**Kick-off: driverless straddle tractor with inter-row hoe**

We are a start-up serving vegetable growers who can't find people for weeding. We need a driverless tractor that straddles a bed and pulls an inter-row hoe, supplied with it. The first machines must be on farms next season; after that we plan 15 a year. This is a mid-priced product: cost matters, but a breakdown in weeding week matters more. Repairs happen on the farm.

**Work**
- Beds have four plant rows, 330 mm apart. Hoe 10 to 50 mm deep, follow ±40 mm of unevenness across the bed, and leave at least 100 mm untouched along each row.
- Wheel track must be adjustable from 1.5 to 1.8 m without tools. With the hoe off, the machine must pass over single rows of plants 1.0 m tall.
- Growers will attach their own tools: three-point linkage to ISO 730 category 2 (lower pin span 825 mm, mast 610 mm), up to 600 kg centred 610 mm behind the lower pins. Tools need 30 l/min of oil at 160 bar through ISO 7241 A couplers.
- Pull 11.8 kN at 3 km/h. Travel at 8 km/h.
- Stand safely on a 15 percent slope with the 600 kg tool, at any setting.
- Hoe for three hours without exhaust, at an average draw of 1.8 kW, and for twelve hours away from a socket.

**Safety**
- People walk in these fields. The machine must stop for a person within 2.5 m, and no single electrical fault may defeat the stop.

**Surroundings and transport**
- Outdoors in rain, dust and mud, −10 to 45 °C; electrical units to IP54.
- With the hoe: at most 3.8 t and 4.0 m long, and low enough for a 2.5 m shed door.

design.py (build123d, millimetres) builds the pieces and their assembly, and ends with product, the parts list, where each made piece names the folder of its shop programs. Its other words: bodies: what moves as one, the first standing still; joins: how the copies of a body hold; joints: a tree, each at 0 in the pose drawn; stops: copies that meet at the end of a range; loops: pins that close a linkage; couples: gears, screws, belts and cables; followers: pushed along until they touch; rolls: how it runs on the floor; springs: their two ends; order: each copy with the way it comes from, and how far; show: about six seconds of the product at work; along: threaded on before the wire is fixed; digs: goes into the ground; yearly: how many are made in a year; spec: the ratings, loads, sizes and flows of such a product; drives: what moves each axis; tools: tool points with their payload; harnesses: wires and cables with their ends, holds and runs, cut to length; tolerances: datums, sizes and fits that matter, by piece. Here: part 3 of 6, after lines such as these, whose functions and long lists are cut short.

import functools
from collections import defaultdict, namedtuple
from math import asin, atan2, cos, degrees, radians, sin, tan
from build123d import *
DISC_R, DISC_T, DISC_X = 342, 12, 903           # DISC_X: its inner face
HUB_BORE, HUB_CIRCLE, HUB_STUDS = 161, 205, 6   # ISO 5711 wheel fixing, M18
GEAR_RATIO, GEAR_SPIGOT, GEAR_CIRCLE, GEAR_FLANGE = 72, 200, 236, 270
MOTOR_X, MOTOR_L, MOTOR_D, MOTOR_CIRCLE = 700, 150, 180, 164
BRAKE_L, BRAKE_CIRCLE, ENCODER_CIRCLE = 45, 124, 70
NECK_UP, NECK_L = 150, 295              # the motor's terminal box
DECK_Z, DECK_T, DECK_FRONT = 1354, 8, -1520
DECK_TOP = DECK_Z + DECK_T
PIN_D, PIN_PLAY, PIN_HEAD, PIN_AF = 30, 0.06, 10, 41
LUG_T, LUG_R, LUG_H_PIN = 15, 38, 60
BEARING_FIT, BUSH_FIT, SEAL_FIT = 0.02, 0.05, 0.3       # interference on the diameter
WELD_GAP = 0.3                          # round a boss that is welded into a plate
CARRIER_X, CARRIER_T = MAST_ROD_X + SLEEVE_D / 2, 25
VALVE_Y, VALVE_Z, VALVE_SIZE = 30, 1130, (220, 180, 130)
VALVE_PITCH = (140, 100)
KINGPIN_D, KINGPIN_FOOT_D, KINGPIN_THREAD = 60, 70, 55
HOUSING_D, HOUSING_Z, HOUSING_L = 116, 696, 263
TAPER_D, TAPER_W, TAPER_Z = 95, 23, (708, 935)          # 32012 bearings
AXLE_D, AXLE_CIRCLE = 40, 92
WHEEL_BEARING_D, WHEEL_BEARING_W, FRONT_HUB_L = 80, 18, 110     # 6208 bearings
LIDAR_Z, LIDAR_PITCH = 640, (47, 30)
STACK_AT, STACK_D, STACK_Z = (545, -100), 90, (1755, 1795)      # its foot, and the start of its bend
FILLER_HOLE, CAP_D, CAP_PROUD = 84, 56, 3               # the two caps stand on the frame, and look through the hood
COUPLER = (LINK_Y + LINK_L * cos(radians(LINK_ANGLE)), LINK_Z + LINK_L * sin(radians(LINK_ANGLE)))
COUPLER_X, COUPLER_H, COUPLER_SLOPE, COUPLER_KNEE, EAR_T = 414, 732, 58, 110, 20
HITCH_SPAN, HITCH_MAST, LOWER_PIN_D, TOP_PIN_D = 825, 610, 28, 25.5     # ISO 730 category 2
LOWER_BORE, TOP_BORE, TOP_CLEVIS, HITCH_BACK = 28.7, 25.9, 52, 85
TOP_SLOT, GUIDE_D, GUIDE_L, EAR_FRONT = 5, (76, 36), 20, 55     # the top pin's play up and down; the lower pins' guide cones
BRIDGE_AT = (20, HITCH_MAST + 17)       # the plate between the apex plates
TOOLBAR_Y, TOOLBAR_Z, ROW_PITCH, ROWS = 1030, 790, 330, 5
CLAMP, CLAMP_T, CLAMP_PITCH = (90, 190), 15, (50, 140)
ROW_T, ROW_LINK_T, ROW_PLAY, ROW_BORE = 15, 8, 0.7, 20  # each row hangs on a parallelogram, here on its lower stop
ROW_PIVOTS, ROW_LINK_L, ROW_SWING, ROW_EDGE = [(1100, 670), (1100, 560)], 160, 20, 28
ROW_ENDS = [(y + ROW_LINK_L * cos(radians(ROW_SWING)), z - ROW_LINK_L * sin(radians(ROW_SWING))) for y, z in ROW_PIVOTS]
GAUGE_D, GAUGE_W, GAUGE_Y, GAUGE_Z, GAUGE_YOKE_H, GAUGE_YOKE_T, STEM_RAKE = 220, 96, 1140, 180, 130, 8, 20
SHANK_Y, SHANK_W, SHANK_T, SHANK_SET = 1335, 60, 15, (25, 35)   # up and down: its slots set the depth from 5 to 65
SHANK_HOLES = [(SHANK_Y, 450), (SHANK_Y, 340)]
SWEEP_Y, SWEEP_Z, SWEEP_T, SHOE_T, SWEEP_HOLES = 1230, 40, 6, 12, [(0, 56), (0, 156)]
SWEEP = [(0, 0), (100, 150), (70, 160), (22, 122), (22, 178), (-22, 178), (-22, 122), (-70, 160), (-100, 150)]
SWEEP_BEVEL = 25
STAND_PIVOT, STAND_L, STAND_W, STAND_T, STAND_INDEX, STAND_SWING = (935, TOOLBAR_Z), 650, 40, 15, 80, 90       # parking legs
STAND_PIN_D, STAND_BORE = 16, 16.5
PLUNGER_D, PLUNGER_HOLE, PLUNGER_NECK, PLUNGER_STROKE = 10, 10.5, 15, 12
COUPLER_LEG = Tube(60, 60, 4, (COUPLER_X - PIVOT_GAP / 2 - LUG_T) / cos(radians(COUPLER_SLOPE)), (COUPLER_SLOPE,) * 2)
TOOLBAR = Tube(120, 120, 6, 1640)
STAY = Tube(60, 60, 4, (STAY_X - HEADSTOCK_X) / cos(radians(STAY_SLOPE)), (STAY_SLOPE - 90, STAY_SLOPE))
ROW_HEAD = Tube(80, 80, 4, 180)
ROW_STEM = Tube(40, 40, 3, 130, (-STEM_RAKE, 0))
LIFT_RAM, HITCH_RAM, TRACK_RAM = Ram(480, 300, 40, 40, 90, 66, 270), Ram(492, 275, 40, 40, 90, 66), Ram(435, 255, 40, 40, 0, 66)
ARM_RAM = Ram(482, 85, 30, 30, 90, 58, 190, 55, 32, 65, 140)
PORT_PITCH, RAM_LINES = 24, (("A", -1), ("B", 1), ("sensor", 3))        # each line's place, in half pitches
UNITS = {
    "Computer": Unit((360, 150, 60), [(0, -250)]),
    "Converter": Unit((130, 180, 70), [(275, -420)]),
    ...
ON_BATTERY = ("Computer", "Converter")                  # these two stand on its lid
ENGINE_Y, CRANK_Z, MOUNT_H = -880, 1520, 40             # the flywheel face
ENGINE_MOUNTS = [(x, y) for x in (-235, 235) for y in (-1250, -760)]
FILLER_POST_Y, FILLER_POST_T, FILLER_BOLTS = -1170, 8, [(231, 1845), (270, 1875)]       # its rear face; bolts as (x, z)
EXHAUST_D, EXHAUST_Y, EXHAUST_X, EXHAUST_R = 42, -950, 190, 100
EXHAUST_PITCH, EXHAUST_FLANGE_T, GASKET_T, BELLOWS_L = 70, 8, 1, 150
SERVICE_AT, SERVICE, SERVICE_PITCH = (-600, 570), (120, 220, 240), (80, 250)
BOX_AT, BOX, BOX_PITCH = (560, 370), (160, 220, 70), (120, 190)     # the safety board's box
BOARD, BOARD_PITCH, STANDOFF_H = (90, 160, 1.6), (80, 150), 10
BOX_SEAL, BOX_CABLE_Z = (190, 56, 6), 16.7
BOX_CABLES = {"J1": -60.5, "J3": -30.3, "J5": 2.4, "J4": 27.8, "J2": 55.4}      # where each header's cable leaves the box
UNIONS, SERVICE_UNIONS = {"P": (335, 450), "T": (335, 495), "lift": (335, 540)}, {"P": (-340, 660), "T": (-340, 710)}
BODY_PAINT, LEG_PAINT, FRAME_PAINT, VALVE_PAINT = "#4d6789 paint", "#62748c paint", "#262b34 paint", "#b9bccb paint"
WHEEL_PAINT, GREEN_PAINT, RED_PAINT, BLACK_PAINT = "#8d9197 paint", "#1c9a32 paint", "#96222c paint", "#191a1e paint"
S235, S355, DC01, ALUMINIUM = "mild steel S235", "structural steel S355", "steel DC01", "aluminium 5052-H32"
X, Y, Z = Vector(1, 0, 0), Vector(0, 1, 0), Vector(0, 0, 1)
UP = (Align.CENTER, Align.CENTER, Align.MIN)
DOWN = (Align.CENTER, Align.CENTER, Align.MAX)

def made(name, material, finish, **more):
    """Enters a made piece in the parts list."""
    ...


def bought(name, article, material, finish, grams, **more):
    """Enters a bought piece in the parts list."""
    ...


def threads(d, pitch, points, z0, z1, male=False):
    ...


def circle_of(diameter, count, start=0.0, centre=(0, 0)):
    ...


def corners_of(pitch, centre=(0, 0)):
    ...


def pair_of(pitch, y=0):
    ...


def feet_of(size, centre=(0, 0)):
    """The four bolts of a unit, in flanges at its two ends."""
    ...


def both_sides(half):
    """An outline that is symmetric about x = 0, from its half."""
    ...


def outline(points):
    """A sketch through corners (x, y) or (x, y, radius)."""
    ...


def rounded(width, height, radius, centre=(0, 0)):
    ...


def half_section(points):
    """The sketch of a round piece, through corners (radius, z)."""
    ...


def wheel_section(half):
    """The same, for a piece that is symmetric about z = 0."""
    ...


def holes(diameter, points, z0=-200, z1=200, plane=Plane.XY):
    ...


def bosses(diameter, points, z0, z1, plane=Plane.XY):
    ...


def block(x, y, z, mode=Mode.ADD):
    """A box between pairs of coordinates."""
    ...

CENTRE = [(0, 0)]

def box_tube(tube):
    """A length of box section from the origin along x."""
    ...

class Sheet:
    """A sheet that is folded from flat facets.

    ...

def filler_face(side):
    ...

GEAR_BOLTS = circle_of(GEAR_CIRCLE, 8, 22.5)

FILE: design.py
@made("Coupler tongue", S355, BLACK_PAINT)
def make_coupler_tongue():
    """It enters an ISO 730 mast's clevis; the slot takes up the tolerance of the mast's height."""
    root, tip = BRIDGE_AT[0] + LUG_T, HITCH_BACK + 38
    with BuildPart() as part:
        extrude(outline([(root, HITCH_MAST - 30), (HITCH_BACK - 20, HITCH_MAST - 42, 20), (tip, HITCH_MAST - 42, 30), (tip, HITCH_MAST + 42, 30),
                         (root, HITCH_MAST + 60)]), EAR_T / 2, both=True)
        with BuildSketch(), Locations((HITCH_BACK, HITCH_MAST)):
            SlotCenterToCenter(2 * TOP_SLOT, TOP_BORE + 0.1, rotation=90)
        extrude(amount=EAR_T, both=True, mode=Mode.SUBTRACT)
    return part.part


@made("Coupler leg", S355, BLACK_PAINT)
def make_coupler_leg():
    with BuildPart() as part:
        box_tube(COUPLER_LEG)
        holes(6, [(60, 0)], 0, 40, Plane.XZ)            # vent
    return part.part


# ---------------------------------------------------------------- hoe

TOOLBAR_AT = (TOOLBAR_Y - COUPLER[0], TOOLBAR_Z - COUPLER[1])


@made("Hoe ear", S355, RED_PAINT)
def make_hoe_ear():
    y, z = TOOLBAR_AT
    with BuildPart() as part:
        extrude(outline([(HITCH_BACK - 38, -38, 34), (HITCH_BACK + 45, -38, 34), (y + 85, z - 80, 20), (y + 85, z + 85, 25),
                         (y - 85, z + 85, 25), (HITCH_BACK - 38, z - 85, 30)]), LUG_T / 2, both=True)
        extrude(rounded(TOOLBAR.w + WELD_GAP, TOOLBAR.h + WELD_GAP, 2 * TOOLBAR.wall, TOOLBAR_AT), EAR_T, both=True, mode=Mode.SUBTRACT)
        holes(PIN_D, [(HITCH_BACK, (LOWER_PIN_D - LOWER_BORE) / 2)])
    return part.part


@made("Headstock plate", S355, RED_PAINT)
def make_headstock_plate():
    y, front = TOOLBAR_AT[0], HITCH_BACK - 34
    with BuildPart() as part:
        extrude(outline([(front, HITCH_MAST - 30, 25), (y - 42, HITCH_MAST - 105, 8), (y + 42, HITCH_MAST - 105, 8),
                         (y + 42, HITCH_MAST + 36, 10), (front, HITCH_MAST + 36, 30)]), LUG_T / 2, both=True)
        holes(TOP_BORE, [(HITCH_BACK, HITCH_MAST)])
    return part.part


@made("Headstock stay", S355, RED_PAINT)
def make_headstock_stay():
    with BuildPart() as part:
        box_tube(STAY)
        holes(6, [(60, 0)], 0, 40, Plane.XZ)            # vent
    return part.part


@made("Toolbar", S355, GREEN_PAINT)
def make_toolbar():
    with BuildPart() as part:
        box_tube(TOOLBAR)
    return part.part


def on_stand(along, across, swing):
    """A point beside the parking leg, when that has swung down by `swing`."""
    point = Vector(along, across).rotate(Axis.Z, -swing) + STAND_PIVOT
    return point.X, point.Y


STAND_HOLES = [on_stand(STAND_INDEX, 0, swing) for swing in (0, STAND_SWING)]
STAND_STOPS = [on_stand(60, k * (STAND_W + 13) / 2, swing) for k, swing in ((1, 0), (-1, STAND_SWING))]     # heads of M8 cap screws


@made("Toolbar cap", S355, GREEN_PAINT)
def make_toolbar_cap():
    front, rear, top = STAND_PIVOT[0] - 58, TOOLBAR_Y + TOOLBAR.w / 2 + 6, TOOLBAR_Z + TOOLBAR.h / 2 + 6
    with BuildPart() as part:
        extrude(outline([(front, TOOLBAR_Z - 104, 30), (STAND_PIVOT[0] + 10, TOOLBAR_Z - 104, 20), (STAND_PIVOT[0] + 45, 2 * TOOLBAR_Z - top, 20),
                         (rear, 2 * TOOLBAR_Z - top, 16), (rear, top, 16), (front, top, 60)]), STAND_T / 2, both=True)
        holes(12, [STAND_PIVOT])                        # tapped M12
        holes(PLUNGER_HOLE, STAND_HOLES)                # one vents the toolbar
        holes(8, STAND_STOPS)                           # tapped M8
    return part.part


@made("Parking leg", S355, GREEN_PAINT)
def make_parking_leg():
    half = STAND_W / 2
    side = [(-half - 4, half, 18), (STAND_L - 70, half, 30), (STAND_L - 30, 55, 10), (STAND_L, 55, 20)]
    with BuildPart() as part:
        extrude(outline([*side, *[(x, -y, r) for x, y, r in reversed(side)]]), STAND_T / 2, both=True)
        holes(STAND_BORE, CENTRE)
        holes(16, [(STAND_INDEX, 0)])                   # tapped M16 x 1.5
    return part.part


def clamp_plate(hole):
    with BuildPart() as part:
        extrude(rounded(*CLAMP, 10), CLAMP_T)
        holes(hole, corners_of(CLAMP_PITCH))
    return part.part


@made("Row clamp", S355, GREEN_PAINT)
def make_row_clamp():
    return clamp_plate(13.5)


@made("Row plate", S355, GREEN_PAINT)
def make_row_plate():
    return clamp_plate(12)                              # tapped M12


@made("Row head", S355, GREEN_PAINT)
def make_row_head():
    with BuildPart() as part:
        box_tube(ROW_HEAD)
    return part.part


@made("Row head cap", S235, GREEN_PAINT)
def make_row_head_cap():
    with BuildPart() as part:
        extrude(rounded(ROW_HEAD.w + 10, ROW_HEAD.h + 10, 10), GAUGE_YOKE_T)
        holes(10, CENTRE)                               # drain
    return part.part


@made("Row stem", S355, GREEN_PAINT)
def make_row_stem():
    with BuildPart() as part:
        box_tube(ROW_STEM)
    return part.part


GAUGE_GAP = GAUGE_W + 10


def gauge_yoke_facets():
    half, top = GAUGE_GAP / 2 + GAUGE_YOKE_T, GAUGE_YOKE_H
    return [[(0, -27, top), (half, -27, top), (half, 27, top), (0, 27, top)],
            [(half, -27, top), (half, -27, -14), (half, -14, -27), (half, 14, -27), (half, 27, -14), (half, 27, top)]]


GAUGE_YOKE_SHEET = Sheet(gauge_yoke_facets(), GAUGE_YOKE_T, 14)


@made("Gauge wheel arm", S355, GREEN_PAINT)
def make_gauge_wheel_arm():
    """Half of the wheel's fork."""
    with BuildPart() as part:
        GAUGE_YOKE_SHEET.fold()
        holes(13.5, CENTRE, plane=Plane.YZ)
        holes(10, CENTRE)                               # drain
    return part.part


GAUGE_WHEEL = "gauge wheel 220x96 with flexing tyre, ball bearings and axle"


@bought("Gauge wheel", GAUGE_WHEEL, "PP", "#262322 rubber", 2200)
def make_gauge_wheel():
    r, half = GAUGE_D / 2, GAUGE_W / 2
    side = [(12.55, half), (26, half), (30, half - 22), (r - 42, half - 22), (r - 36, half), (r, half, 24)]
    with BuildPart() as part:
        revolve(wheel_section(side), Axis.Z)
    return part.part


@bought("Gauge axle", GAUGE_WHEEL, "steel", "zinc steel", 450,
        threads=[thread for end in (1, -1) for thread in threads(12, 1.75, CENTRE, end * GAUGE_GAP / 2, end * (GAUGE_GAP / 2 - 30))])
def make_gauge_axle():
    with BuildPart() as part:
        Cylinder(12.5, GAUGE_GAP)
        for end in (1, -1):
            bosses(40, CENTRE, end * (GAUGE_W / 2 + 0.2), end * GAUGE_GAP / 2)
            holes(12, CENTRE, end * (GAUGE_GAP / 2 - 30), end * GAUGE_GAP / 2)
    return part.part


ROW_STOP_Y = ROW_ENDS[0][0] - ROW_EDGE


@made("Row bracket", S355, GREEN_PAINT)
def make_row_bracket():
    """The carrier comes against its nose at both ends of the links' swing."""
    (y, high), (_, low), front = *ROW_PIVOTS, TOOLBAR_Y + ROW_HEAD.w / 2
    with BuildPart() as part:
        extrude(outline([(front, low - 24), (y + 24, low - 24, 20), (y + 50, low + 38, 20), (ROW_STOP_Y, low + 38, 4), (ROW_STOP_Y, low + 66, 4),
                         (y + 50, high - 20, 20), (y + 24, high + 26, 20), (front, high + 26)]), ROW_T / 2, both=True)
        holes(ROW_BORE, ROW_PIVOTS)
    return part.part


@made("Row link", S355, GREEN_PAINT)
def make_row_link():
    with BuildPart() as part:
        with BuildSketch(), Locations((ROW_LINK_L / 2, 0)):
            SlotCenterToCenter(ROW_LINK_L, 44)
        extrude(amount=ROW_LINK_T / 2, both=True)
        holes(ROW_BORE, [(0, 0), (ROW_LINK_L, 0)])
    return part.part


@made("Row carrier", S355, GREEN_PAINT)
def make_row_carrier():
    """It carries the gauge wheel's stem on its raked edge, and the shank on its face."""
    (y, high), (_, low), (_, upper), (_, lower) = *ROW_ENDS, *SHANK_HOLES
    heel = GAUGE_Y + ROW_STEM.w / 2 / cos(radians(STEM_RAKE))
    seam = [(heel + rise * tan(radians(STEM_RAKE)), GAUGE_Z + GAUGE_YOKE_H + rise) for rise in (112, 25)]
    with BuildPart() as part:
        extrude(outline([(ROW_STOP_Y, high + ROW_EDGE, 8), (ROW_STOP_Y, low - 40, 20), *seam, (SHANK_Y + 30, lower - 32, 20), (SHANK_Y + 30, upper + 28, 20),
                         (y + ROW_EDGE, low + 15, 30), (y + ROW_EDGE, high + ROW_EDGE, 25)]), ROW_T / 2, both=True)
        holes(ROW_BORE, ROW_ENDS)
        holes(64, [(y + 8, lower + 60)])
        holes(16, SHANK_HOLES)                          # tapped M16
    return part.part


@made("Shank", S355, BLACK_PAINT)
def make_shank():
    up, down = SHANK_SET
    front, rear, foot, top = SHANK_Y - SHANK_W / 2, SHANK_Y + SHANK_W / 2, SWEEP_Z + SWEEP_T + SHOE_T, SHANK_HOLES[0][1] + down + 28
    with BuildPart() as part:
        extrude(outline([(front, foot), (rear, foot), (rear, top, 15), (front, top, 15)]), SHANK_T / 2, both=True)
        with BuildSketch(), Locations(*[(y, z + (down - up) / 2) for y, z in SHANK_HOLES]):
            SlotCenterToCenter(up + down, 16.5, rotation=90)
        extrude(amount=SHANK_T, both=True, mode=Mode.SUBTRACT)
    return part.part


@made("Shank shoe", S355, BLACK_PAINT)
def make_shank_shoe():
    (_, front), (_, rear) = SWEEP_HOLES
    with BuildPart() as part:
        extrude(outline([(0, front - 30, 4), *both_sides([(17, front, 20), (17, rear + 16, 8)])]), SHOE_T)
        holes(8, SWEEP_HOLES)                           # tapped M8
    return part.part


SWEEP_SINK = 18.4


@made("Sweep", "wear steel 450 HB", BLACK_PAINT)
def make_sweep():
    with BuildPart() as part:
        extrude(outline(SWEEP), SWEEP_T)
        for wing in (SWEEP[1], SWEEP[-1]):              # the two cutting edges
            outward = Vector(wing[1] * wing[0], -wing[0] ** 2).normalized()
            normal = outward * sin(radians(SWEEP_BEVEL)) + Z * cos(radians(SWEEP_BEVEL))
            split(bisect_by=Plane((0, 0, 0.5), z_dir=normal), keep=Keep.BOTTOM)
        holes(9, SWEEP_HOLES)
        with Locations(*SWEEP_HOLES):
            Cone(SWEEP_SINK / 2, 4.5, SWEEP_SINK / 2 - 4.5, align=UP, mode=Mode.SUBTRACT)
    return part.part


# ---------------------------------------------------------------- sockets and ports of the bought units

# Where it stands on the unit, the way out, what is plugged in, and the way along its row of pins
Port = namedtuple("Port", "at out by row", defaults=[X])
PORT_H = 10
PORT_D = {"M12": 12, "M17": 17, "M23": 23, "SMA": 6.4, "fitting": 20, "lead": 12}


def on_top(unit, x, y, by, row=X):
    return Port((x, y, UNITS[unit].size[2]), Z, by, row)


def on_wall(unit, x, out, by):
    return Port((x, out.Y * UNITS[unit].size[1] / 2, 35), out, by)


def ram_ports(ram):
    way = Y if ram.turn else X
    return {name: Port(way * (ram.reach - PORT_H) + Z * (ram.port + k * PORT_PITCH / 2), way, "lead" if name == "sensor" else "fitting", Z)
            for name, k in RAM_LINES}


def valve_ports(side):
    """Supply and hitch are at the block's rear end, the arm at its front end, the track on top and the height beneath."""
    (length, height, _), ports = VALVE_SIZE, {}

    def plug(name):
        return "M17 12" if "bus" in name else "M12 5" if "sensor" in name else "fitting"
    for name, end, y, z in (("P", 1, -26, -114), ("T", 1, -50, -114), ("lift", 1, -74, -114), ("bus in", 1, -42, -76),
                            ("hitch A", 1, -76, -72), ("hitch B", 1, -76, -48), ("hitch sensor", 1, -70, -20),
                            ("arm A", -1, 44, -36), ("arm B", -1, 68, -36), ("arm sensor", -1, 72, -70), ("bus out", -1, 40, -110)):
        ports[name] = Port((end * side * length / 2, y, z), X * end * side, plug(name), Y)
    for line, k in RAM_LINES:
        ports[f"track {line}"] = Port((-k * side * PORT_PITCH / 2, height / 2, -70), Y, plug(line))
        ports[f"height {line}"] = Port((side * (40 + k * PORT_PITCH / 2), -height / 2, -100), -Y, plug(line))
    return ports


# The filler hose runs straight from the neck to the tank
FILL_ENDS = Vector(-300, -1080, 1820), Vector(-490, -830, 1635)
FILL_WAY, FILL_BORE = (FILL_ENDS[1] - FILL_ENDS[0]).normalized(), 38
MANIFOLD_Y = (350, 500)                                 # on the hydraulic unit's rear end
COOLER, COOLER_AT, COOLER_FAN = (200, 45, 210), (10, 670), (180, 40)    # its oil cooler stands at the tail's air inlet

PORTS = {
    "Traction battery": {"power": Port((0, 240, 290), Y, "SB175"), "bus": Port((100, -240, 290), -Y, "M12 5")},
    "Contactor box": {name: on_top("Contactor box", *rest) for name, *rest in (
        ("rectifier", -150, -40, "SB175"), ("pump", -75, -40, "SB175"), ("battery", 0, -40, "SB175"), ("converter", 85, -40, "M23 6"),
        ("coil", 160, -40, "M12 5"), ("drive -1", -160, 35, "SB175"), ("implement", -60, 35, "SB175"), ("charger", 60, 35, "SB50"),
        ("drive 1", 160, 35, "SB175"))},
    "Inverter": {name: on_top("Inverter", *rest) for name, *rest in (
        ("supply", 0, -20, "SB175"), ("phases", 0, 82, "screw"), ("feedback", 0, 35, "M12 8"), ("bus 1", 20, -80, "M12 5"), ("bus -1", -20, -80, "M12 5"),
        ("stop 1", 60, -70, "M12 4"), ("stop -1", -60, -70, "M12 4"))},
    "Rectifier": {"phases": on_top("Rectifier", 25, -30, "screw", Y), "out": on_top("Rectifier", -10, 60, "SB175")},
    "Converter": {"in": on_wall("Converter", -25, Y, "M23 6"), "out": on_wall("Converter", 25, Y, "M23 6")},
    "Charger": {"out": on_top("Charger", -50, -70, "SB50"), "mains": on_top("Charger", -50, -10, "M23 6"), "earth": on_top("Charger", -65, 60, "screw", Y)},
    "Starter battery": {**{name: on_top("Starter battery", -30, y, "screw") for name, y in (("crank", -42), ("charge", 0), ("load", 42))},
                        "key": on_top("Starter battery", 45, 42, "M12 4")},
    "Fuel tank": {"feed": on_top("Fuel tank", 80, -175, "fitting"), "return": on_top("Fuel tank", 80, -135, "fitting"),
                  "fill": Port(FILL_ENDS[1] - (*UNITS["Fuel tank"].places[0], DECK_TOP), -FILL_WAY, "fitting", Z.cross(FILL_WAY))},
    "Filler neck": {"out": Port(FILL_ENDS[0], FILL_WAY, "fitting", Z.cross(FILL_WAY))},
    "Header tank": {"fill": Port((250, -1110, 1795), -Z, "fitting"), "vent": Port((200, -1140, 1870), -X, "fitting", Y)},
    "Bulkhead union": {"above": Port((0, 0, 12), Z, "fitting"), "below": Port((0, 0, -DECK_T - 4), -Z, "fitting")},
    "Hydraulic unit": {"supply": Port((0, -235, 215), Z, "SB175"), "bus": Port((45, -290, 215), Z, "M12 5"),
                       "stop 1": Port((0, -290, 215), Z, "M12 4"), "stop -1": Port((-45, -290, 215), Z, "M12 4"),
                       **{f"{line} {side}": Port((110, 420 + k * 30, z), X, "fitting", Y) for k, line in enumerate(UNIONS) for side, z in ((-1, 160), (1, 310))},
                       **{f"{line} service": Port((x, MANIFOLD_Y[1], 200), Y, "fitting") for line, x in (("P", 50), ("T", 0))}},
    "Radiator": {"top": Port((60, 35, 448), Y, "fitting"), "bottom": Port((-120, 35, 58), Y, "fitting"), "fill": Port((202, 35, 150), Y, "fitting"),
                 "vent": Port((150, 35, 470), Y, "fitting"), "fan": Port((-190, 35, 452), Y, "M12 power 4")},
    "Diesel engine": {"top": Port((60, -400, 290), -Y, "fitting"), "bottom": Port((-120, -430, -100), -Y, "fitting"),
                      "fuel": Port((-130, -60, 235), -X, "fitting", Y), "return": Port((-130, -60, 280), -X, "fitting", Y),
                      "bus": Port((0, -30, 260), Y, "M12 5"), "stop": Port((-70, -30, 260), Y, "M12 4"),
                      "fan": Port((-130, -300, 240), -X, "M12 power 4", Y), "starter": Port((-211, -90, -30), -X, "screw", Y)},
    "Generator": {"phases": Port((-170, 90, 70), -X, "screw", Y)},
    "Computer": {"spots": Port((-180, -40, 35), -X, "M12 4", Y)} | {name: on_wall("Computer", *rest) for name, *rest in (
        ("markers", -145, Y, "M12 4"), ("valves -1", -110, Y, "M17 12"), ("inverters", -75, Y, "M12 5"), ("antenna -1", -45, Y, "SMA"),
        ("beacon", -15, Y, "M12 4"), ("receiver", 15, Y, "M12 8"), ("antenna 1", 45, Y, "SMA"), ("board", 75, Y, "M12 8"),
        ("valves 1", 110, Y, "M17 12"), ("power", 145, Y, "M12 power 4"), ("service", -140, -Y, "M17 12"),
        ("engine", 0, -Y, "M12 5"), ("battery", 100, -Y, "M12 5"))},
    "Service valves": {"P": Port((SERVICE[0] / 2, 48, -150), X, "fitting", Y), "T": Port((SERVICE[0] / 2, 86, -150), X, "fitting", Y),
                       "bus": Port((SERVICE[0] / 2, 20, -110), X, "M17 12", Y)},
    "Valve block left": valve_ports(1), "Valve block right": valve_ports(-1),
    "Lift barrel": ram_ports(LIFT_RAM), "Hitch barrel": ram_ports(HITCH_RAM), "Track barrel": ram_ports(TRACK_RAM), "Arm barrel": ram_ports(ARM_RAM),
    "Motor stator": {**{f"leads {end}": Port((end * 22, NECK_UP, 22 - NECK_L), X * end, "lead", Y) for end in (1, -1)},
                     "brake": Port((0, NECK_UP - 25, -MOTOR_L - 22), -Y, "lead"), "encoder": Port((0, NECK_UP - 25, -MOTOR_L - BRAKE_L - 14), -Y, "lead")},
    "Brake": {"coil": Port((0, 69, -22), Y, "lead")}, "Encoder": {"signal": Port((0, 28, -14), Y, "lead")},
    "Leg junction": {**{name: Port((x, -28, -30), -Z, "M12 5") for name, x in (("lamp", -60), ("camera", -20))},
                     "bumper": Port((60, -28, -30), -Z, "M12 12"), "stop": Port((60, 28, -30), -Z, "M12 5"), "trunk": Port((0, 28, -30), -Z, "M17 12")},
    "Camera": {"data": Port((0, 8, -125), -Z, "M12 5")}, "Lidar": {"data": Port((0, 60, -12), Y, "lead")},
}
# Fittings that are connected at the end of their stem: where that lies on their axis, and by what
STEMS = {"Work lamp": (-16, "lead"), "Spot lamp": (-19, "flag"), "Key switch": (-34, "screw"), "Stop button": (-34, "screw"),
         "Implement socket": (-24, "screw"), "Charging inlet": (-24, "screw"), "Bump switch": (25, "lead"), "GNSS antenna": (-8, "lead"),
         "Beacon": (-8, "lead"), "Radio receiver": (-8, "lead")}


def sockets(unit):
    for port in PORTS[unit].values():
        plane, kind = Plane(port.at, x_dir=port.row, z_dir=port.out), port.by.split()[0]
        if kind in PORT_D:
            bosses(PORT_D[kind], CENTRE, -2, PORT_H, plane)
        else:
            extrude(plane * rounded(60, 30, 3), PORT_H)


# ---------------------------------------------------------------- wheel drive; z points outward

GEARBOX = "planetary wheel gearbox 72:1, 5000 N m, on taper roller bearings, with cassette seal"
MOTOR = "synchronous traction motor 96 V 8 kW, 50 N m up to half speed, 3000 rpm, IP67"
GEAR_X = CARRIER_X + CARRIER_T                          # the gearbox's flange
BELL, HUB_FACE = MOTOR_X - GEAR_X, DISC_X - GEAR_X
MOTOR_BOLTS, BRAKE_BOLTS, ENCODER_BOLTS = circle_of(MOTOR_CIRCLE, 4, 45), circle_of(BRAKE_CIRCLE, 3, 30), circle_of(ENCODER_CIRCLE, 2)
HUB_BOLTS = circle_of(HUB_CIRCLE, HUB_STUDS)


@bought("Gearbox spindle", GEARBOX, "cast iron", FRAME_PAINT, 44000,
        threads=threads(16, 2, GEAR_BOLTS, 0, 32) + threads(8, 1.25, MOTOR_BOLTS, BELL, BELL + 24))
def make_gearbox_spindle():
    bell, spigot, rim = MOTOR_D / 2 + 0.1, GEAR_SPIGOT / 2, GEAR_FLANGE / 2
    with BuildPart() as part:
        revolve(half_section([(bell + 2, -20), (spigot - 1, -20), (spigot, -19), (spigot, 0), (rim, 0), (rim, 32), (108, 32, 3), (108, 130), (85, 130),
                              (85, 225), (20.05, 225), (20.05, BELL), (bell, BELL), (bell, -18)]), Axis.Z)
        holes(16, GEAR_BOLTS, 0, 40)
        holes(8, MOTOR_BOLTS, BELL, BELL + 24)
    return part.part


@bought("Gearbox hub", GEARBOX, "cast iron", WHEEL_PAINT, 38000, threads=threads(18, 1.5, HUB_BOLTS, HUB_FACE, HUB_FACE + 38, True))
def make_gearbox_hub():
    pilot = HUB_BORE / 2 - 0.25
    with BuildPart() as part:
        revolve(half_section([(85.04, 130.1), (118, 130.1, 4), (118, HUB_FACE - 25), (130, HUB_FACE - 25), (130, HUB_FACE), (pilot, HUB_FACE),
                              (pilot, HUB_FACE + 14, 2), (0, HUB_FACE + 14), (0, 225.1), (85.04, 225.1)]), Axis.Z)
        bosses(18, HUB_BOLTS, HUB_FACE, HUB_FACE + 38)
    return part.part


@bought("Wheel nut", "flanged wheel nut M18x1.5, class 10", "steel", "zinc steel", 85, threads=threads(18, 1.5, CENTRE, 0, 20))
def make_wheel_nut():
    with BuildPart() as part:
        hexagon(27, 20)
        Cylinder(19, 4, align=UP)
        holes(18, CENTRE)
    return part.part


@bought("Gearbox sun", GEARBOX, "steel", "steel", 1400)
def make_gearbox_sun():
    with BuildPart() as part:
        bosses(40, CENTRE, BELL + 0.2, 224.9)
        holes(28, CENTRE, BELL, BELL + 40)
        block((0, 17), (-4, 4), (BELL, BELL + 40), Mode.SUBTRACT)      # DIN 6885 key 8 x 7
    return part.part


@bought("Motor stator", MOTOR, "aluminium", BLACK_PAINT, 21000, threads=threads(6, 1, BRAKE_BOLTS, -MOTOR_L, 14 - MOTOR_L))
def make_motor_stator():
    with BuildPart() as part:
        Cylinder(MOTOR_D / 2, MOTOR_L, align=DOWN)
        block((-22, 22), (80, NECK_UP), (-MOTOR_L, 45 - MOTOR_L))
        block((-22, 22), (NECK_UP - 25, NECK_UP + 25), (-NECK_L, 45 - MOTOR_L))
        sockets("Motor stator")
        bosses(34, [(NECK_UP, 22 - NECK_L)], -22 - PORT_H, 22 + PORT_H, Plane.YZ)      # glands of the leads
        holes(28.06, CENTRE)
        holes(113.5, CENTRE, 16 - MOTOR_L, -12)
        holes(9, MOTOR_BOLTS)
        holes(6, BRAKE_BOLTS, -MOTOR_L, 14 - MOTOR_L)
    return part.part


@bought("Motor rotor", MOTOR, "steel", "steel", 10000)
def make_motor_rotor():
    with BuildPart() as part:
        bosses(28, CENTRE, -MOTOR_L - BRAKE_L - 16, 40)
        bosses(112, CENTRE, 16.2 - MOTOR_L, -12.2)
        for z in (4, -MOTOR_L - 40):                    # DIN 6885 keys 8 x 7, for the sun and the brake
            block((0, 17), (-4, 4), (z, z + 34))
    return part.part


BRAKE = "spring-applied brake 32 N m, 24 V 40 W"


@bought("Brake", BRAKE, "steel", "zinc steel", 4300, threads=threads(4, 0.7, ENCODER_BOLTS, -BRAKE_L, 10 - BRAKE_L))
def make_brake():
    with BuildPart() as part:
        Cylinder(70, BRAKE_L, align=DOWN)
        sockets("Brake")
        holes(44.2, CENTRE)
        holes(6.6, BRAKE_BOLTS)
        holes(4, ENCODER_BOLTS, -BRAKE_L, 10 - BRAKE_L)
    return part.part

@bought("Brake hub", BRAKE, "steel", "steel", 300)
def make_brake_hub():
    with BuildPart() as part:
        bosses(44, CENTRE, 0.3 - BRAKE_L, -0.3)
        holes(28, CENTRE)
        block((0, 17), (-4, 4), (-BRAKE_L, 0), Mode.SUBTRACT)
    return part.part


@bought("Encoder", "hollow-shaft sin/cos encoder 5 V", "aluminium", "aluminium", 200)
def make_encoder():
    with BuildPart() as part:
        Cylinder(41, 3, align=DOWN)
        Cylinder(29, 24, align=DOWN)
        sockets("Encoder")
        holes(28.2, CENTRE, -18, 0)
        holes(4.5, ENCODER_BOLTS)
    return part.part


# ---------------------------------------------------------------- hydraulics

RAM_NECK = 45                           # from the pin of the foot to the barrel


def ram_article(ram, extras="load-holding valve and linear encoder"):
    return f"hydraulic cylinder {ram.bore}/{ram.rod} x {ram.stroke}, 180 bar, with {extras}"


def ram_eye(width):
    Cylinder(27, width, rotation=(0, 90, 0))


def ram_barrel(ram, name):
    """Along z, from the pin of its foot."""
    floor = RAM_NECK + ram.spare + 12
    end = floor + ram.stroke + 60
    with BuildPart() as part:
        ram_eye(ram.base)
        block((1 - ram.base / 2, ram.base / 2 - 1), (-22, 22), (0, RAM_NECK))
        bosses(ram.outside, CENTRE, RAM_NECK, end)
        with PolarLocations((ram.reach - PORT_H) / 2, 1, ram.turn), Locations((0, 0, ram.port + 10)):
            Box(ram.reach - PORT_H, 44, 76)
        bosses(12, circle_of(ram.outside + 5, 1, ram.turn), floor, end - 20)    # pipes to the two ends
        sockets(name)
        holes(ram.bore, CENTRE, floor, end - 32)
        holes(ram.rod + 0.08, CENTRE, floor, end)
        holes(PIN_D + 0.02, CENTRE, plane=Plane.YZ)
    return part.part


def ram_rod(ram):
    """Along z, up to the pin of its eye."""
    piston = RAM_NECK + ram.spare + 12 - ram.closed
    with BuildPart() as part:
        ram_eye(ram.eye)
        bosses(ram.rod, CENTRE, piston, -32)
        bosses(min(ram.rod, ram.eye - 2), CENTRE, -32, -18)
        bosses(ram.bore - 0.1, CENTRE, piston, piston + 28)
        holes(PIN_D + 0.02, CENTRE, plane=Plane.YZ)
    return part.part


@bought("Lift barrel", ram_article(LIFT_RAM), "steel", RED_PAINT, 8000)
def make_lift_barrel():
    return ram_barrel(LIFT_RAM, "Lift barrel")


@bought("Lift rod", ram_article(LIFT_RAM), "steel", "chrome", 4300)
def make_lift_rod():
    return ram_rod(LIFT_RAM)


# Both hitch cylinders hang on one lift line, so they share the load and can't fight. The other side is open to the tank: the hitch floats.
# The ends of their stroke are the hitch's stops.
HITCH_CYLINDER = ram_article(HITCH_RAM, "linear encoder")


@bought("Hitch barrel", HITCH_CYLINDER, "steel", BLACK_PAINT, 7600)
def make_hitch_barrel():
    return ram_barrel(HITCH_RAM, "Hitch barrel")


@bought("Hitch rod", HITCH_CYLINDER, "steel", "chrome", 4300)
def make_hitch_rod():
    return ram_rod(HITCH_RAM)


@bought("Track barrel", ram_article(TRACK_RAM), "steel", RED_PAINT, 7300)
def make_track_barrel():
    return ram_barrel(TRACK_RAM, "Track barrel")


@bought("Track piston rod", ram_article(TRACK_RAM), "steel", "chrome", 3900)
def make_track_piston_rod():
    return ram_rod(TRACK_RAM)


@bought("Arm barrel", ram_article(ARM_RAM), "steel", RED_PAINT, 5800)
def make_arm_barrel():
    return ram_barrel(ARM_RAM, "Arm barrel")


@bought("Arm rod", ram_article(ARM_RAM), "steel", "chrome", 2400)
def make_arm_rod():
    return ram_rod(ARM_RAM)


VALVE_BLOCK = "three-section proportional valve block 180 bar with hose-burst valve, 24 V 60 W, CAN module with Ethernet switch and fused ports"


def valve_block(name):
    with BuildPart() as part:
        extrude(rounded(*VALVE_SIZE[:2], 6), -VALVE_SIZE[2])
        with Locations((0, 0, -VALVE_SIZE[2])), GridLocations(0, 40, 1, 3):
            Box(VALVE_SIZE[0], 3, 6, mode=Mode.SUBTRACT)
        sockets(name)
        holes(9, corners_of(VALVE_PITCH))
    return part.part


@bought("Valve block left", f"left-hand {VALVE_BLOCK}", "steel", VALVE_PAINT, 22000)
def make_valve_block_left():
    return valve_block("Valve block left")


@bought("Valve block right", f"right-hand {VALVE_BLOCK}", "steel", VALVE_PAINT, 22000)
def make_valve_block_right():
    return valve_block("Valve block right")


@bought("Service valves", "implement valve block 35 l/min, 24 V 40 W, with four ISO 7241 A couplers", "aluminium", VALVE_PAINT, 17000)
def make_service_valves():
    with BuildPart() as part:
        extrude(rounded(*SERVICE[:2], 10), -SERVICE[2])
        extrude(rounded(SERVICE[0], SERVICE_PITCH[1] + 26, 8), -FOOT_FLANGE)
        bosses(34, corners_of((56, 80), (0, -130)), -SERVICE[1] / 2 - 40, 0, Plane.XZ)
        sockets("Service valves")
        holes(9, corners_of(SERVICE_PITCH))
    return part.part


# ---------------------------------------------------------------- units on the deck

FOOT_FLANGE = 13


def base_flange(size):
    extrude(rounded(size[0], size[1] + 54, 8), FOOT_FLANGE)
    holes(9, feet_of(size))


def spigot(port):
    """For the filler hose."""
    bosses(FILL_BORE, CENTRE, -70, PORT_H, Plane(port.at, z_dir=port.out))


def cased_unit(name, fins=0, lid=()):
    size = UNITS[name].size
    with BuildPart() as part:
        extrude(rounded(*size[:2], 12), size[2])
        chamfer(part.edges().group_by(Axis.Z)[-1], 3)
        if fins:
            with Locations((0, 0, FOOT_FLANGE)), GridLocations(size[0], (size[1] - 30) / fins, 2, fins):
                Box(16, (size[1] - 30) / fins / 2, size[2] * 0.7, align=UP, mode=Mode.SUBTRACT)
        base_flange(size)
        sockets(name)
        if "fill" in PORTS[name]:
            spigot(PORTS[name]["fill"])
        if lid:
            holes(8, lid, size[2] - 16, size[2])
    return part.part


BATTERY = UNITS["Traction battery"]
LID_BOLTS = [(x, y - BATTERY.places[0][1]) for name in ON_BATTERY for x, y in feet_of(UNITS[name].size, *UNITS[name].places)]


@bought("Traction battery", "LiFePO4 battery 96 V 146 Ah (14000 Wh) with BMS protection and thermistors, IP67", "steel", "#3b3f46 paint", 175000,
        threads=threads(8, 1.25, LID_BOLTS, BATTERY.size[2], BATTERY.size[2] - 16))
def make_traction_battery():
    return cased_unit("Traction battery", fins=4, lid=LID_BOLTS)


@bought("Contactor box", "distribution box 96 V 250 A with two main contactors in series with mirror contacts, precharge, fuses and insulation monitor", "aluminium", "#c9cbc8 paint", 11000)
def make_contactor_box():
    return cased_unit("Contactor box")


@bought("Inverter", "motor inverter 96 V 200 A with CAN, and two-channel safe torque off that also cuts its brake output", "aluminium", "aluminium", 4500)
def make_inverter():
    return cased_unit("Inverter", fins=8)


@bought("Rectifier", "generator rectifier 96 V 130 A", "aluminium", "aluminium", 3500)
def make_rectifier():
    return cased_unit("Rectifier", fins=7)


@bought("Converter", "DC converter 96 V to 24 V 500 W", "aluminium", "aluminium", 2500)
def make_converter():
    return cased_unit("Converter", fins=7)


@bought("Charger", "on-board charger 2700 W for 96 V", "aluminium", "aluminium", 6500)
def make_charger():
    return cased_unit("Charger", fins=8)


@bought("Starter battery", "AGM starter battery 24 V 18 Ah with isolating relay and terminal fuses", "PP", "black plastic", 11000)
def make_starter_battery():
    return cased_unit("Starter battery")


@bought("Fuel tank", "diesel tank 25 litres with breather, full", "HDPE", "#d9d5c4 plastic", 24000)
def make_fuel_tank():
    return cased_unit("Fuel tank")


@bought("Computer", "navigation computer 24 V 40 W with dual RTK receiver, modem, IMU, CAN, Ethernet and fused outputs", "aluminium", BLACK_PAINT, 3500)
def make_computer():
    return cased_unit("Computer")


def filler_threads(side):
    return [{"male": False, "d": 8, "pitch": 1.25, "from": [side * x, FILLER_POST_Y, z], "to": [side * x, FILLER_POST_Y + 16, z]} for x, z in FILLER_BOLTS]


def filler_body(side, depth, floor):
    """A can on the filler post, with a cap that lies in the hood's face."""
    face = filler_face(side)
    extrude(Plane.XY.offset(floor) * rounded(90, depth, 10, (side * 245, FILLER_POST_Y + depth / 2)), 1905 - floor)
    bosses(CAP_D - 8, CENTRE, -70, -12, face)
    bosses(CAP_D, CENTRE, -14, CAP_PROUD, face)
    for y in (-12, 12):                                 # finger grips
        extrude(face.offset(CAP_PROUD) * rounded(32, 14, 6, (0, y)), -10, mode=Mode.SUBTRACT)
    holes(8, [(side * x, z) for x, z in FILLER_BOLTS], -FILLER_POST_Y, -FILLER_POST_Y - 16, Plane.XZ)


@bought("Header tank", "coolant expansion tank 1 litre with 1 bar pressure cap, half full", "aluminium", "aluminium", 1100, threads=filler_threads(1))
def make_header_tank():
    with BuildPart() as part:
        filler_body(1, 120, 1795)
        sockets("Header tank")
    return part.part


@bought("Filler neck", "remote diesel filler neck with cap and 38 mm spigot", "aluminium", "aluminium", 500, threads=filler_threads(-1))
def make_filler_neck():
    with BuildPart() as part:
        filler_body(-1, 85, 1825)
        spigot(PORTS["Filler neck"]["out"])
    return part.part


@bought("Hydraulic unit", "hydraulic power unit 96 V 12 kW, 35 l/min, 180 bar, with inverter with safe torque off, relief valve, "
        "hitch valve with float, filter, air-blast oil cooler (2.4 kW at 40 K) with thermostat, and 25 litres of oil", "steel", "#39475c paint", 111500)
def make_hydraulic_unit():
    width, length, height = size = UNITS["Hydraulic unit"].size
    (x, front), rear, middle = COOLER_AT, COOLER_AT[1] + COOLER[1], FOOT_FLANGE + COOLER[2] / 2
    with BuildPart() as part:
        block((x - COOLER[0] / 2, x + COOLER[0] / 2), (0, rear), (0, FOOT_FLANGE))      # the tray reaches back under the cooler
        base_flange(size)
        extrude(rounded(width, length / 2 - 60, 12, (0, length / 4 + 30)), height)      # tank
        block((-90, 80), (-150, 80), (200, height))                             # its neck reaches under the front hood
        bosses(180, [(0, 96)], 110, length / 2 - 5, Plane.XZ)                   # motor
        bosses(110, [(0, 96)], -65, 110, Plane.XZ)                              # pump
        block((-70, 70), (-320, -190), (140, 215))                              # inverter
        block((-30, 70), (length / 2 - 5, MANIFOLD_Y[1]), (140, height))        # manifold
        block((70, width / 2), (MANIFOLD_Y[0] + 50, MANIFOLD_Y[1]), (140, height))
        bosses(80, [(35, -105)], height, height + 35)                           # return filter
        bosses(50, [(-45, -115)], height, height + 25)                          # filler
        with Locations((x, (front + rear) / 2, middle)):                        # cooler, in the return line
            Box(*COOLER)
            with GridLocations(20, 0, 9, 1):
                Box(8, COOLER[1], COOLER[2] - 70, mode=Mode.SUBTRACT)
        bosses(22, [(x + k * 60, FOOT_FLANGE + 18) for k in (-1, 1)], -length / 2, -front, Plane.XZ)    # its pipes
        bosses(COOLER_FAN[0], [(x, middle)], -rear, -rear - COOLER_FAN[1], Plane.XZ)    # its fan, which the inverter feeds
        holes(50, circle_of(110, 6, 0, (x, middle)), -rear, -rear - COOLER_FAN[1], Plane.XZ)
        sockets("Hydraulic unit")
    return part.part


@bought("Radiator", "radiator 20 kW with pusher fan 24 V 160 W, filled", "aluminium", BLACK_PAINT, 16000)
def make_radiator():
    width, depth, height = size = UNITS["Radiator"].size
    with BuildPart() as part:
        base_flange(size)
        extrude(rounded(width, depth, 6), height)
        with Locations((0, 0, 250)), GridLocations(26, 0, 15, 1):
            Box(9, depth, 330, mode=Mode.SUBTRACT)
        bosses(330, [(0, 255)], -depth / 2, -depth / 2 - 35, Plane.XZ)          # fan shroud
        holes(100, circle_of(205, 6, 0, (0, 255)), -depth / 2, -depth, Plane.XZ)
        sockets("Radiator")
    return part.part


GENSET = "generator set 96 V 12 kW: Stage V three-cylinder diesel, air filter, starter and permanent-magnet alternator"
ENGINE_FOOT_Z = DECK_TOP + MOUNT_H - CRANK_Z


def engine_feet(y):
    block((-262, 262), (y - ENGINE_Y - 35, y - ENGINE_Y + 35), (ENGINE_FOOT_Z, ENGINE_FOOT_Z + 12))
    holes(11, [(x, y - ENGINE_Y) for x, at in ENGINE_MOUNTS if at == y], ENGINE_FOOT_Z, ENGINE_FOOT_Z + 12)


OUTLET = Plane((EXHAUST_X, EXHAUST_Y - ENGINE_Y, 0), x_dir=Z, z_dir=X)
OUTLET_BOLTS = [{"male": False, "d": 8, "pitch": 1.25, "from": OUTLET.from_local_coords(p), "to": OUTLET.from_local_coords((*p, -16))} for p in pair_of(EXHAUST_PITCH)]
OUTLET_FLANGE = (EXHAUST_PITCH + 24, EXHAUST_D + 16, 20)


@bought("Diesel engine", GENSET, "cast iron", "#5c6670 paint", 125000, threads=OUTLET_BOLTS)
def make_diesel_engine():
    with BuildPart() as part:
        extrude(Plane.XZ.offset(30) * outline(both_sides([(100, -215, 15), (105, -125), (145, -120, 5), (145, 60, 20), (105, 110), (105, 210)])), 400)
        extrude(Plane.XY.offset(210) * rounded(260, 370, 15, (0, -215)), 100)   # head
        extrude(Plane.XY.offset(310) * rounded(140, 340, 30, (0, -215)), 40)    # rocker cover
        bosses(310, CENTRE, 0, 50, Plane.XZ)                                    # SAE flywheel housing
        bosses(130, CENTRE, 430, 465, Plane.XZ)                                 # pulley
        bosses(110, [(-155, 150)], 130, 400, Plane.XZ)                          # air filter
        bosses(80, [(-175, -30)], 40, 230, Plane.XZ)                            # starter
        bosses(60, [(150, 235)], 45, 380, Plane.XZ)                             # exhaust manifold
        bosses(56, [(155, OUTLET.origin.Y)], -20, 235)
        extrude(OUTLET * rounded(*OUTLET_FLANGE), -24)
        holes(EXHAUST_D - 4, CENTRE, -35, 0, OUTLET)
        holes(8, pair_of(EXHAUST_PITCH), -16, 0, OUTLET)
        engine_feet(ENGINE_MOUNTS[0][1])
        sockets("Diesel engine")
    return part.part


@bought("Generator", GENSET, "steel", "#2f5d8c paint", 70000)
def make_generator():
    with BuildPart() as part:
        bosses(310, CENTRE, -25, 0, Plane.XZ)
        bosses(280, CENTRE, -230, 0, Plane.XZ)
        holes(40, circle_of(190, 8), -230, -215, Plane.XZ)
        block((-170, -60), (45, 135), (35, 105))
        engine_feet(ENGINE_MOUNTS[1][1])
        sockets("Generator")
    return part.part


@bought("Engine mount", "bonded rubber mount 60x40, M10 stud and nut", "steel", "black rubber", 300,
        threads=threads(10, 1.5, CENTRE, 0, -DECK_T, True) + threads(10, 1.5, CENTRE, MOUNT_H, MOUNT_H - 16))
def make_engine_mount():
    with BuildPart() as part:
        Cylinder(30, MOUNT_H, align=UP)
        Cylinder(5, DECK_T, align=DOWN)
        holes(10, CENTRE, MOUNT_H - 16, MOUNT_H)
    return part.part


SILENCER = UNITS["Silencer"]
EXHAUST_RUN = (STACK_AT[0] - EXHAUST_X - GASKET_T, SILENCER.places[0][1] - SILENCER.size[1] / 2 - BELLOWS_L - EXHAUST_Y)


@bought("Silencer", "exhaust silencer 140x520, lagged, with inlet clamp", "steel", "stainless steel", 9000)
def make_silencer():
    (diameter, length, _), axis = SILENCER.size, [(0, CRANK_Z - DECK_TOP)]
    tail = [(0, STACK_AT[1] - SILENCER.places[0][1])]
    with BuildPart() as part:
        base_flange(SILENCER.size)
        bosses(diameter, axis, -length / 2, length / 2, Plane.XZ)
        bosses(52, axis, 0, length / 2 + 30, Plane.XZ)
        bosses(50, tail, axis[0][1], STACK_Z[0] - DECK_TOP - 12)
        for y in (-170, 170):
            block((-45, 45), (y - 3, y + 3), (0, axis[0][1]))
        holes(diameter - 4, axis, 2 - length / 2, length / 2 - 2, Plane.XZ)
        holes(EXHAUST_D - 4, axis, 0, length, Plane.XZ)
        holes(EXHAUST_D + 0.2, axis, length / 2, length, Plane.XZ)
        holes(46, tail, axis[0][1], 500)
    return part.part


@made("Exhaust pipe", "stainless steel 304", "stainless steel")
def make_exhaust_pipe():
    with BuildPart() as part:
        with BuildLine():
            FilletPolyline((0, 0), (EXHAUST_RUN[0], 0), EXHAUST_RUN, radius=EXHAUST_R)
        with BuildSketch(Plane.YZ):
            Circle(EXHAUST_D / 2)
            Circle(EXHAUST_D / 2 - 2, mode=Mode.SUBTRACT)
        sweep()
    return part.part


@made("Exhaust flange", "stainless steel 304", "stainless steel")
def make_exhaust_flange():
    with BuildPart() as part:
        extrude(rounded(*OUTLET_FLANGE), EXHAUST_FLANGE_T)
        holes(EXHAUST_D + WELD_GAP, CENTRE)
        holes(9, pair_of(EXHAUST_PITCH))
    return part.part


@bought("Exhaust gasket", "two-bolt exhaust gasket 42 mm, beaded steel", "stainless steel", "stainless steel", 15)
def make_exhaust_gasket():
    with BuildPart() as part:
        extrude(rounded(*OUTLET_FLANGE), GASKET_T)
        holes(EXHAUST_D - 4, CENTRE)
        holes(9, pair_of(EXHAUST_PITCH))
    return part.part


@bought("Exhaust bellows", "flexible exhaust bellows 42x180 with clamp", "stainless steel", "stainless steel", 450)
def make_exhaust_bellows():
    """It lets the engine rock on its mounts."""
    with BuildPart() as part:
        bosses(52, CENTRE, -30, 5)
        bosses(EXHAUST_D, CENTRE, 0, BELLOWS_L)
        for z in range(10, BELLOWS_L - 40, 10):
            bosses(56, CENTRE, z, z + 5)
        holes(EXHAUST_D - 4, CENTRE)
        holes(EXHAUST_D + 0.2, CENTRE, -30, 0)
    return part.part


@bought("Earth stud", "earth stud M8 to M6 with toothed washers and lock nut", "steel", "zinc steel", 18, threads=threads(8, 1.25, CENTRE, 0, -10, True))
def make_earth_stud():
    with BuildPart() as part:
        hexagon(13, 6)
        Cylinder(4, 10, align=DOWN)
        Cylinder(3, 16, align=UP)
        bosses(10, CENTRE, 8, 14)
    return part.part


# The safety board and its box
BOX_T = 1.5


def channel(length, width, height):
    """A folded U along y, with its floor's outer face on z = 0."""
    points = [(-width / 2, height), (-width / 2, 0), (width / 2, 0), (width / 2, height)]
    facets = [[(a[0], -length / 2, a[1]), (a[0], length / 2, a[1]), (b[0], length / 2, b[1]), (b[0], -length / 2, b[1])] for a, b in zip(points, points[1:])]
    return Sheet([facets[1], facets[0], facets[2]], BOX_T, 2)


BOX_TRAY_SHEET, BOX_LID_SHEET = channel(BOX[0] - 4, BOX[1], BOX[2] - 2), channel(BOX[1], BOX[0], BOX[2] - 1)


@made("Board tray", DC01, "zinc steel")
def make_board_tray():
    with BuildPart() as part:
        BOX_TRAY_SHEET.fold()
        holes(5.5, corners_of(BOX_PITCH[::-1]))
        holes(4.2, corners_of(BOARD_PITCH[::-1]))       # self-clinching standoffs M3
    return part.part


@made("Board cover", DC01, "zinc steel")
def make_board_cover():
    """It lies upside down; the cables leave by the notch."""
    with BuildPart() as part:
        BOX_LID_SHEET.fold()
        holes(5.5, corners_of(BOX_PITCH))
        extrude(Plane.YZ.offset(-BOX[0] / 2) * rounded(BOARD[1], 80, 8, (0, BOX[2])), 5, both=True, mode=Mode.SUBTRACT)
    return part.part


@made("Cable seal", "foam", "black rubber")
def make_cable_seal():
    """Self-adhesive cellular rubber over the cover's notch. Each cable is pressed through a slit into its hole."""
    width, height, thickness = BOX_SEAL
    with BuildPart() as part:
        extrude(rounded(width, height, 3, (0, height / 2)), thickness)
        holes(7, [(x, BOX_CABLE_Z) for x in BOX_CABLES.values()])
        with Locations([(x, 0) for x in BOX_CABLES.values()]):
            Box(1, 2 * BOX_CABLE_Z, 2 * thickness, mode=Mode.SUBTRACT)
    return part.part


PILLAR_H = BOX[2] - 2 * BOX_T


@bought("Cover pillar", "hexagon spacer M5 male-female", "steel", "zinc steel", 28,
        threads=threads(5, 0.8, CENTRE, 0, -8, True) + threads(5, 0.8, CENTRE, PILLAR_H, PILLAR_H - 12))
def make_cover_pillar():
    with BuildPart() as part:
        hexagon(8, PILLAR_H)
        Cylinder(2.5, 8, align=DOWN)
        holes(5, CENTRE, PILLAR_H - 12, PILLAR_H)
    return part.part


@made("Safety board", "FR4", "green plastic")
def make_safety_board():
    with BuildPart() as part:
        Box(*BOARD, align=UP)
        holes(3.2, corners_of(BOARD_PITCH))
    return part.part


# ---------------------------------------------------------------- bearings and seals

def ring(bore, outside, width):
    with BuildPart() as part:
        Cylinder(outside / 2, width, align=UP)
        holes(bore, CENTRE)
    return part.part


KINGPIN_BEARING, WHEEL_BEARING = "taper roller bearing 32012 (60x95x23)", "ball bearing 6208-2RS (40x80x18)"
ROLLER_TRACK = [(45, 0), (39, TAPER_W)]
BALL_TRACK = [(32, 0), (32, 4), (35.5, 7), (35.5, 11), (32, 14), (32, WHEEL_BEARING_W)]
RACE_PLAY = 0.04


def bearing_ring(seat, track, play):
    with BuildPart() as part:
        revolve(half_section([(seat / 2, 0), *[(r + play, z) for r, z in track], (seat / 2, track[-1][1])]), Axis.Z)
    return part.part


@bought("Kingpin bearing cone", KINGPIN_BEARING, "steel", "steel", 380)
def make_kingpin_bearing_cone():
    return bearing_ring(KINGPIN_D, ROLLER_TRACK, 0)


@bought("Kingpin bearing cup", KINGPIN_BEARING, "steel", "steel", 210)
def make_kingpin_bearing_cup():
    return bearing_ring(TAPER_D, ROLLER_TRACK, RACE_PLAY)


@bought("Wheel bearing inner", WHEEL_BEARING, "steel", "steel", 150)
def make_wheel_bearing_inner():
    return bearing_ring(AXLE_D, BALL_TRACK, 0)


@bought("Wheel bearing outer", WHEEL_BEARING, "steel", "steel", 220)
def make_wheel_bearing_outer():
    return bearing_ring(WHEEL_BEARING_D, BALL_TRACK, RACE_PLAY)


@bought("Kingpin seal", "shaft seal DIN 3760 70x95x10 NBR", "rubber NBR", "black rubber", 50)
def make_kingpin_seal():
    return ring(KINGPIN_FOOT_D, TAPER_D + SEAL_FIT, 10)


@bought("Kingpin cap", "push-on grease cap 116 NBR", "rubber NBR", "black rubber", 90)
def make_kingpin_cap():
    with BuildPart() as part:
        bosses(HOUSING_D + 6, CENTRE, -14, 24)
        holes(HOUSING_D - 3, CENTRE, -14, 0)            # it stretches over the housing
        holes(HOUSING_D - 8, CENTRE, 0, 21)
    return part.part


@bought("Grease nipple", "grease nipple DIN 71412 A M6", "steel", "zinc steel", 3, threads=threads(6, 1, CENTRE, 0, -6, True))
def make_grease_nipple():
    with BuildPart() as part:
        revolve(half_section([(0, -6), (3, -6), (3, 3), (2.2, 5), (3.2, 7.5), (2.2, 10), (0, 10)]), Axis.Z)
        hexagon(7, 3)
    return part.part


@bought("Kingpin nut", "self-locking bearing nut KMK 11 M55x2", "steel", "steel", 180, threads=threads(KINGPIN_THREAD, 2, CENTRE, 0, 13))
def make_kingpin_nut():
    with BuildPart() as part:
        add(ring(KINGPIN_THREAD, 75, 13))
        with PolarLocations(37.5, 4):
            Box(6, 7, 30, mode=Mode.SUBTRACT)
    return part.part


# ---------------------------------------------------------------- lamps, sensors and fittings

WORK_LAMP, LAMP, LAMP_H = "LED work lamp 24 V 36 W on stirrup", (128, 62, 80), 72


@bought("Work lamp", WORK_LAMP, "aluminium", BLACK_PAINT, 650, threads=threads(8, 1.25, CENTRE, 0, -16, True))
def make_work_lamp():
    width, depth, height = LAMP
    with BuildPart() as part:
        extrude(Plane.XZ * rounded(width, height, 8, (0, LAMP_H)), depth / 2, both=True)
        extrude(Plane.XZ.offset(depth / 2) * rounded(width - 26, height - 14, 4, (0, LAMP_H)), -4, mode=Mode.SUBTRACT)
        with Locations((0, depth / 2, LAMP_H)), GridLocations(12, 0, 9, 1):     # cooling fins
            Box(6, 30, height, mode=Mode.SUBTRACT)
        block((-24, 24), (-14, 12), (0, LAMP_H - height / 2))
        block((-19, 19), (-14, 12), (5, LAMP_H - height / 2 - 8), Mode.SUBTRACT)
        Cylinder(4, 16, align=DOWN)                     # the stud is hollow for the lead
    return part.part


@bought("Work lamp lens", WORK_LAMP, "PC", "#e4e2dc plastic", 60)
def make_work_lamp_lens():
    with BuildPart() as part:
        extrude(rounded(LAMP[0] - 26, LAMP[2] - 14, 4), -4)
        with GridLocations(24, 20, 4, 3):
            Cone(4, 9, 3, align=DOWN, mode=Mode.SUBTRACT)
    return part.part


BLADE_PITCH = 7


@bought("Spot lamp", "round LED lamp 24 V 5 W, M20 stem with blade terminals", "PC", "#dfe3ea plastic", 140, threads=threads(20, 1.5, CENTRE, 0, -16, True))
def make_spot_lamp():
    with BuildPart() as part:
        revolve(half_section([(0, -16), (10, -16), (10, 0), (37, 0), (37, 18, 6), (0, 18)]), Axis.Z)
        holes(11, circle_of(42, 7) + CENTRE, 14, 18)
        for x, _ in pair_of(BLADE_PITCH):
            block((x - 0.4, x + 0.4), (-2.4, 2.4), (-22, -16))
    return part.part


@bought("Key switch", "key switch 22 mm, 24 V 3 A, key comes out when off", "PA6", "black plastic", 80, threads=threads(22, 1, CENTRE, 0, -14, True))
def make_key_switch():
    with BuildPart() as part:
        revolve(half_section([(0, -34), (10, -34), (10, -14), (11, -14), (11, 0), (15, 0), (15, 14, 3), (0, 14)]), Axis.Z)
        extrude(Plane.YZ * rounded(22, 30, 6, (0, 23)), 2, both=True)
    return part.part


@bought("Stop button", "emergency stop button 22 mm, 24 V 3 A, latching", "PA6", "#c81e1e plastic", 90, threads=threads(22, 1, CENTRE, 0, -14, True))
def make_stop_button():
    with BuildPart() as part:
        revolve(half_section([(0, -34), (10, -34), (10, -14), (11, -14), (11, 0), (16, 0), (16, 8), (11, 8), (11, 16), (20, 16), (20, 27, 7), (0, 27)]), Axis.Z)
    return part.part


def panel_socket():
    with BuildPart() as part:
        revolve(half_section([(0, -24), (25, -24), (25, 0), (38, 0), (38, 5), (31, 5), (31, 24), (35, 24), (35, 34, 4), (0, 34)]), Axis.Z)
    return part.part


@bought("Implement socket", "panel socket 96 V 100 A with cap", "PA6", "#e0701c plastic", 300, threads=threads(50, 1.5, CENTRE, 0, -24, True))
def make_implement_socket():
    return panel_socket()


@bought("Charging inlet", "charging inlet 16 A with cap", "PA6", "#2450a8 plastic", 220, threads=threads(50, 1.5, CENTRE, 0, -24, True))
def make_charging_inlet():
    return panel_socket()


def panel_nut(size):
    with BuildPart() as part:
        hexagon(size + 8, 6)
        holes(size, CENTRE)
    return part.part


@bought("Button nut", "panel nut M22x1", "PA6", "black plastic", 4, threads=threads(22, 1, CENTRE, 0, 6))
def make_button_nut():
    return panel_nut(22)


@bought("Lamp nut", "panel nut M20x1.5", "PA6", "black plastic", 3, threads=threads(20, 1.5, CENTRE, 0, 6))
def make_lamp_nut():
    return panel_nut(20)


@bought("Socket nut", "panel nut M50x1.5", "PA6", "black plastic", 8, threads=threads(50, 1.5, CENTRE, 0, 6))
def make_socket_nut():
    return panel_nut(50)


LIDAR_BOLTS = [{"male": False, "d": 5, "pitch": 0.8, "from": [x, 0, z], "to": [x, 12, z]} for x, z in corners_of(LIDAR_PITCH)]


@bought("Lidar", "outdoor 2D lidar scanner 24 V 4 W with two OSSD outputs", "aluminium", "#5a1f2a plastic", 400, threads=LIDAR_BOLTS)
def make_lidar():
    with BuildPart() as part:
        extrude(rounded(62, 60, 3, (0, 30)), 28, both=True)
        bosses(48, [(0, 28)], -68, -28)
        holes(5, corners_of(LIDAR_PITCH), -12, 0, Plane.XZ)
        sockets("Lidar")
    return part.part
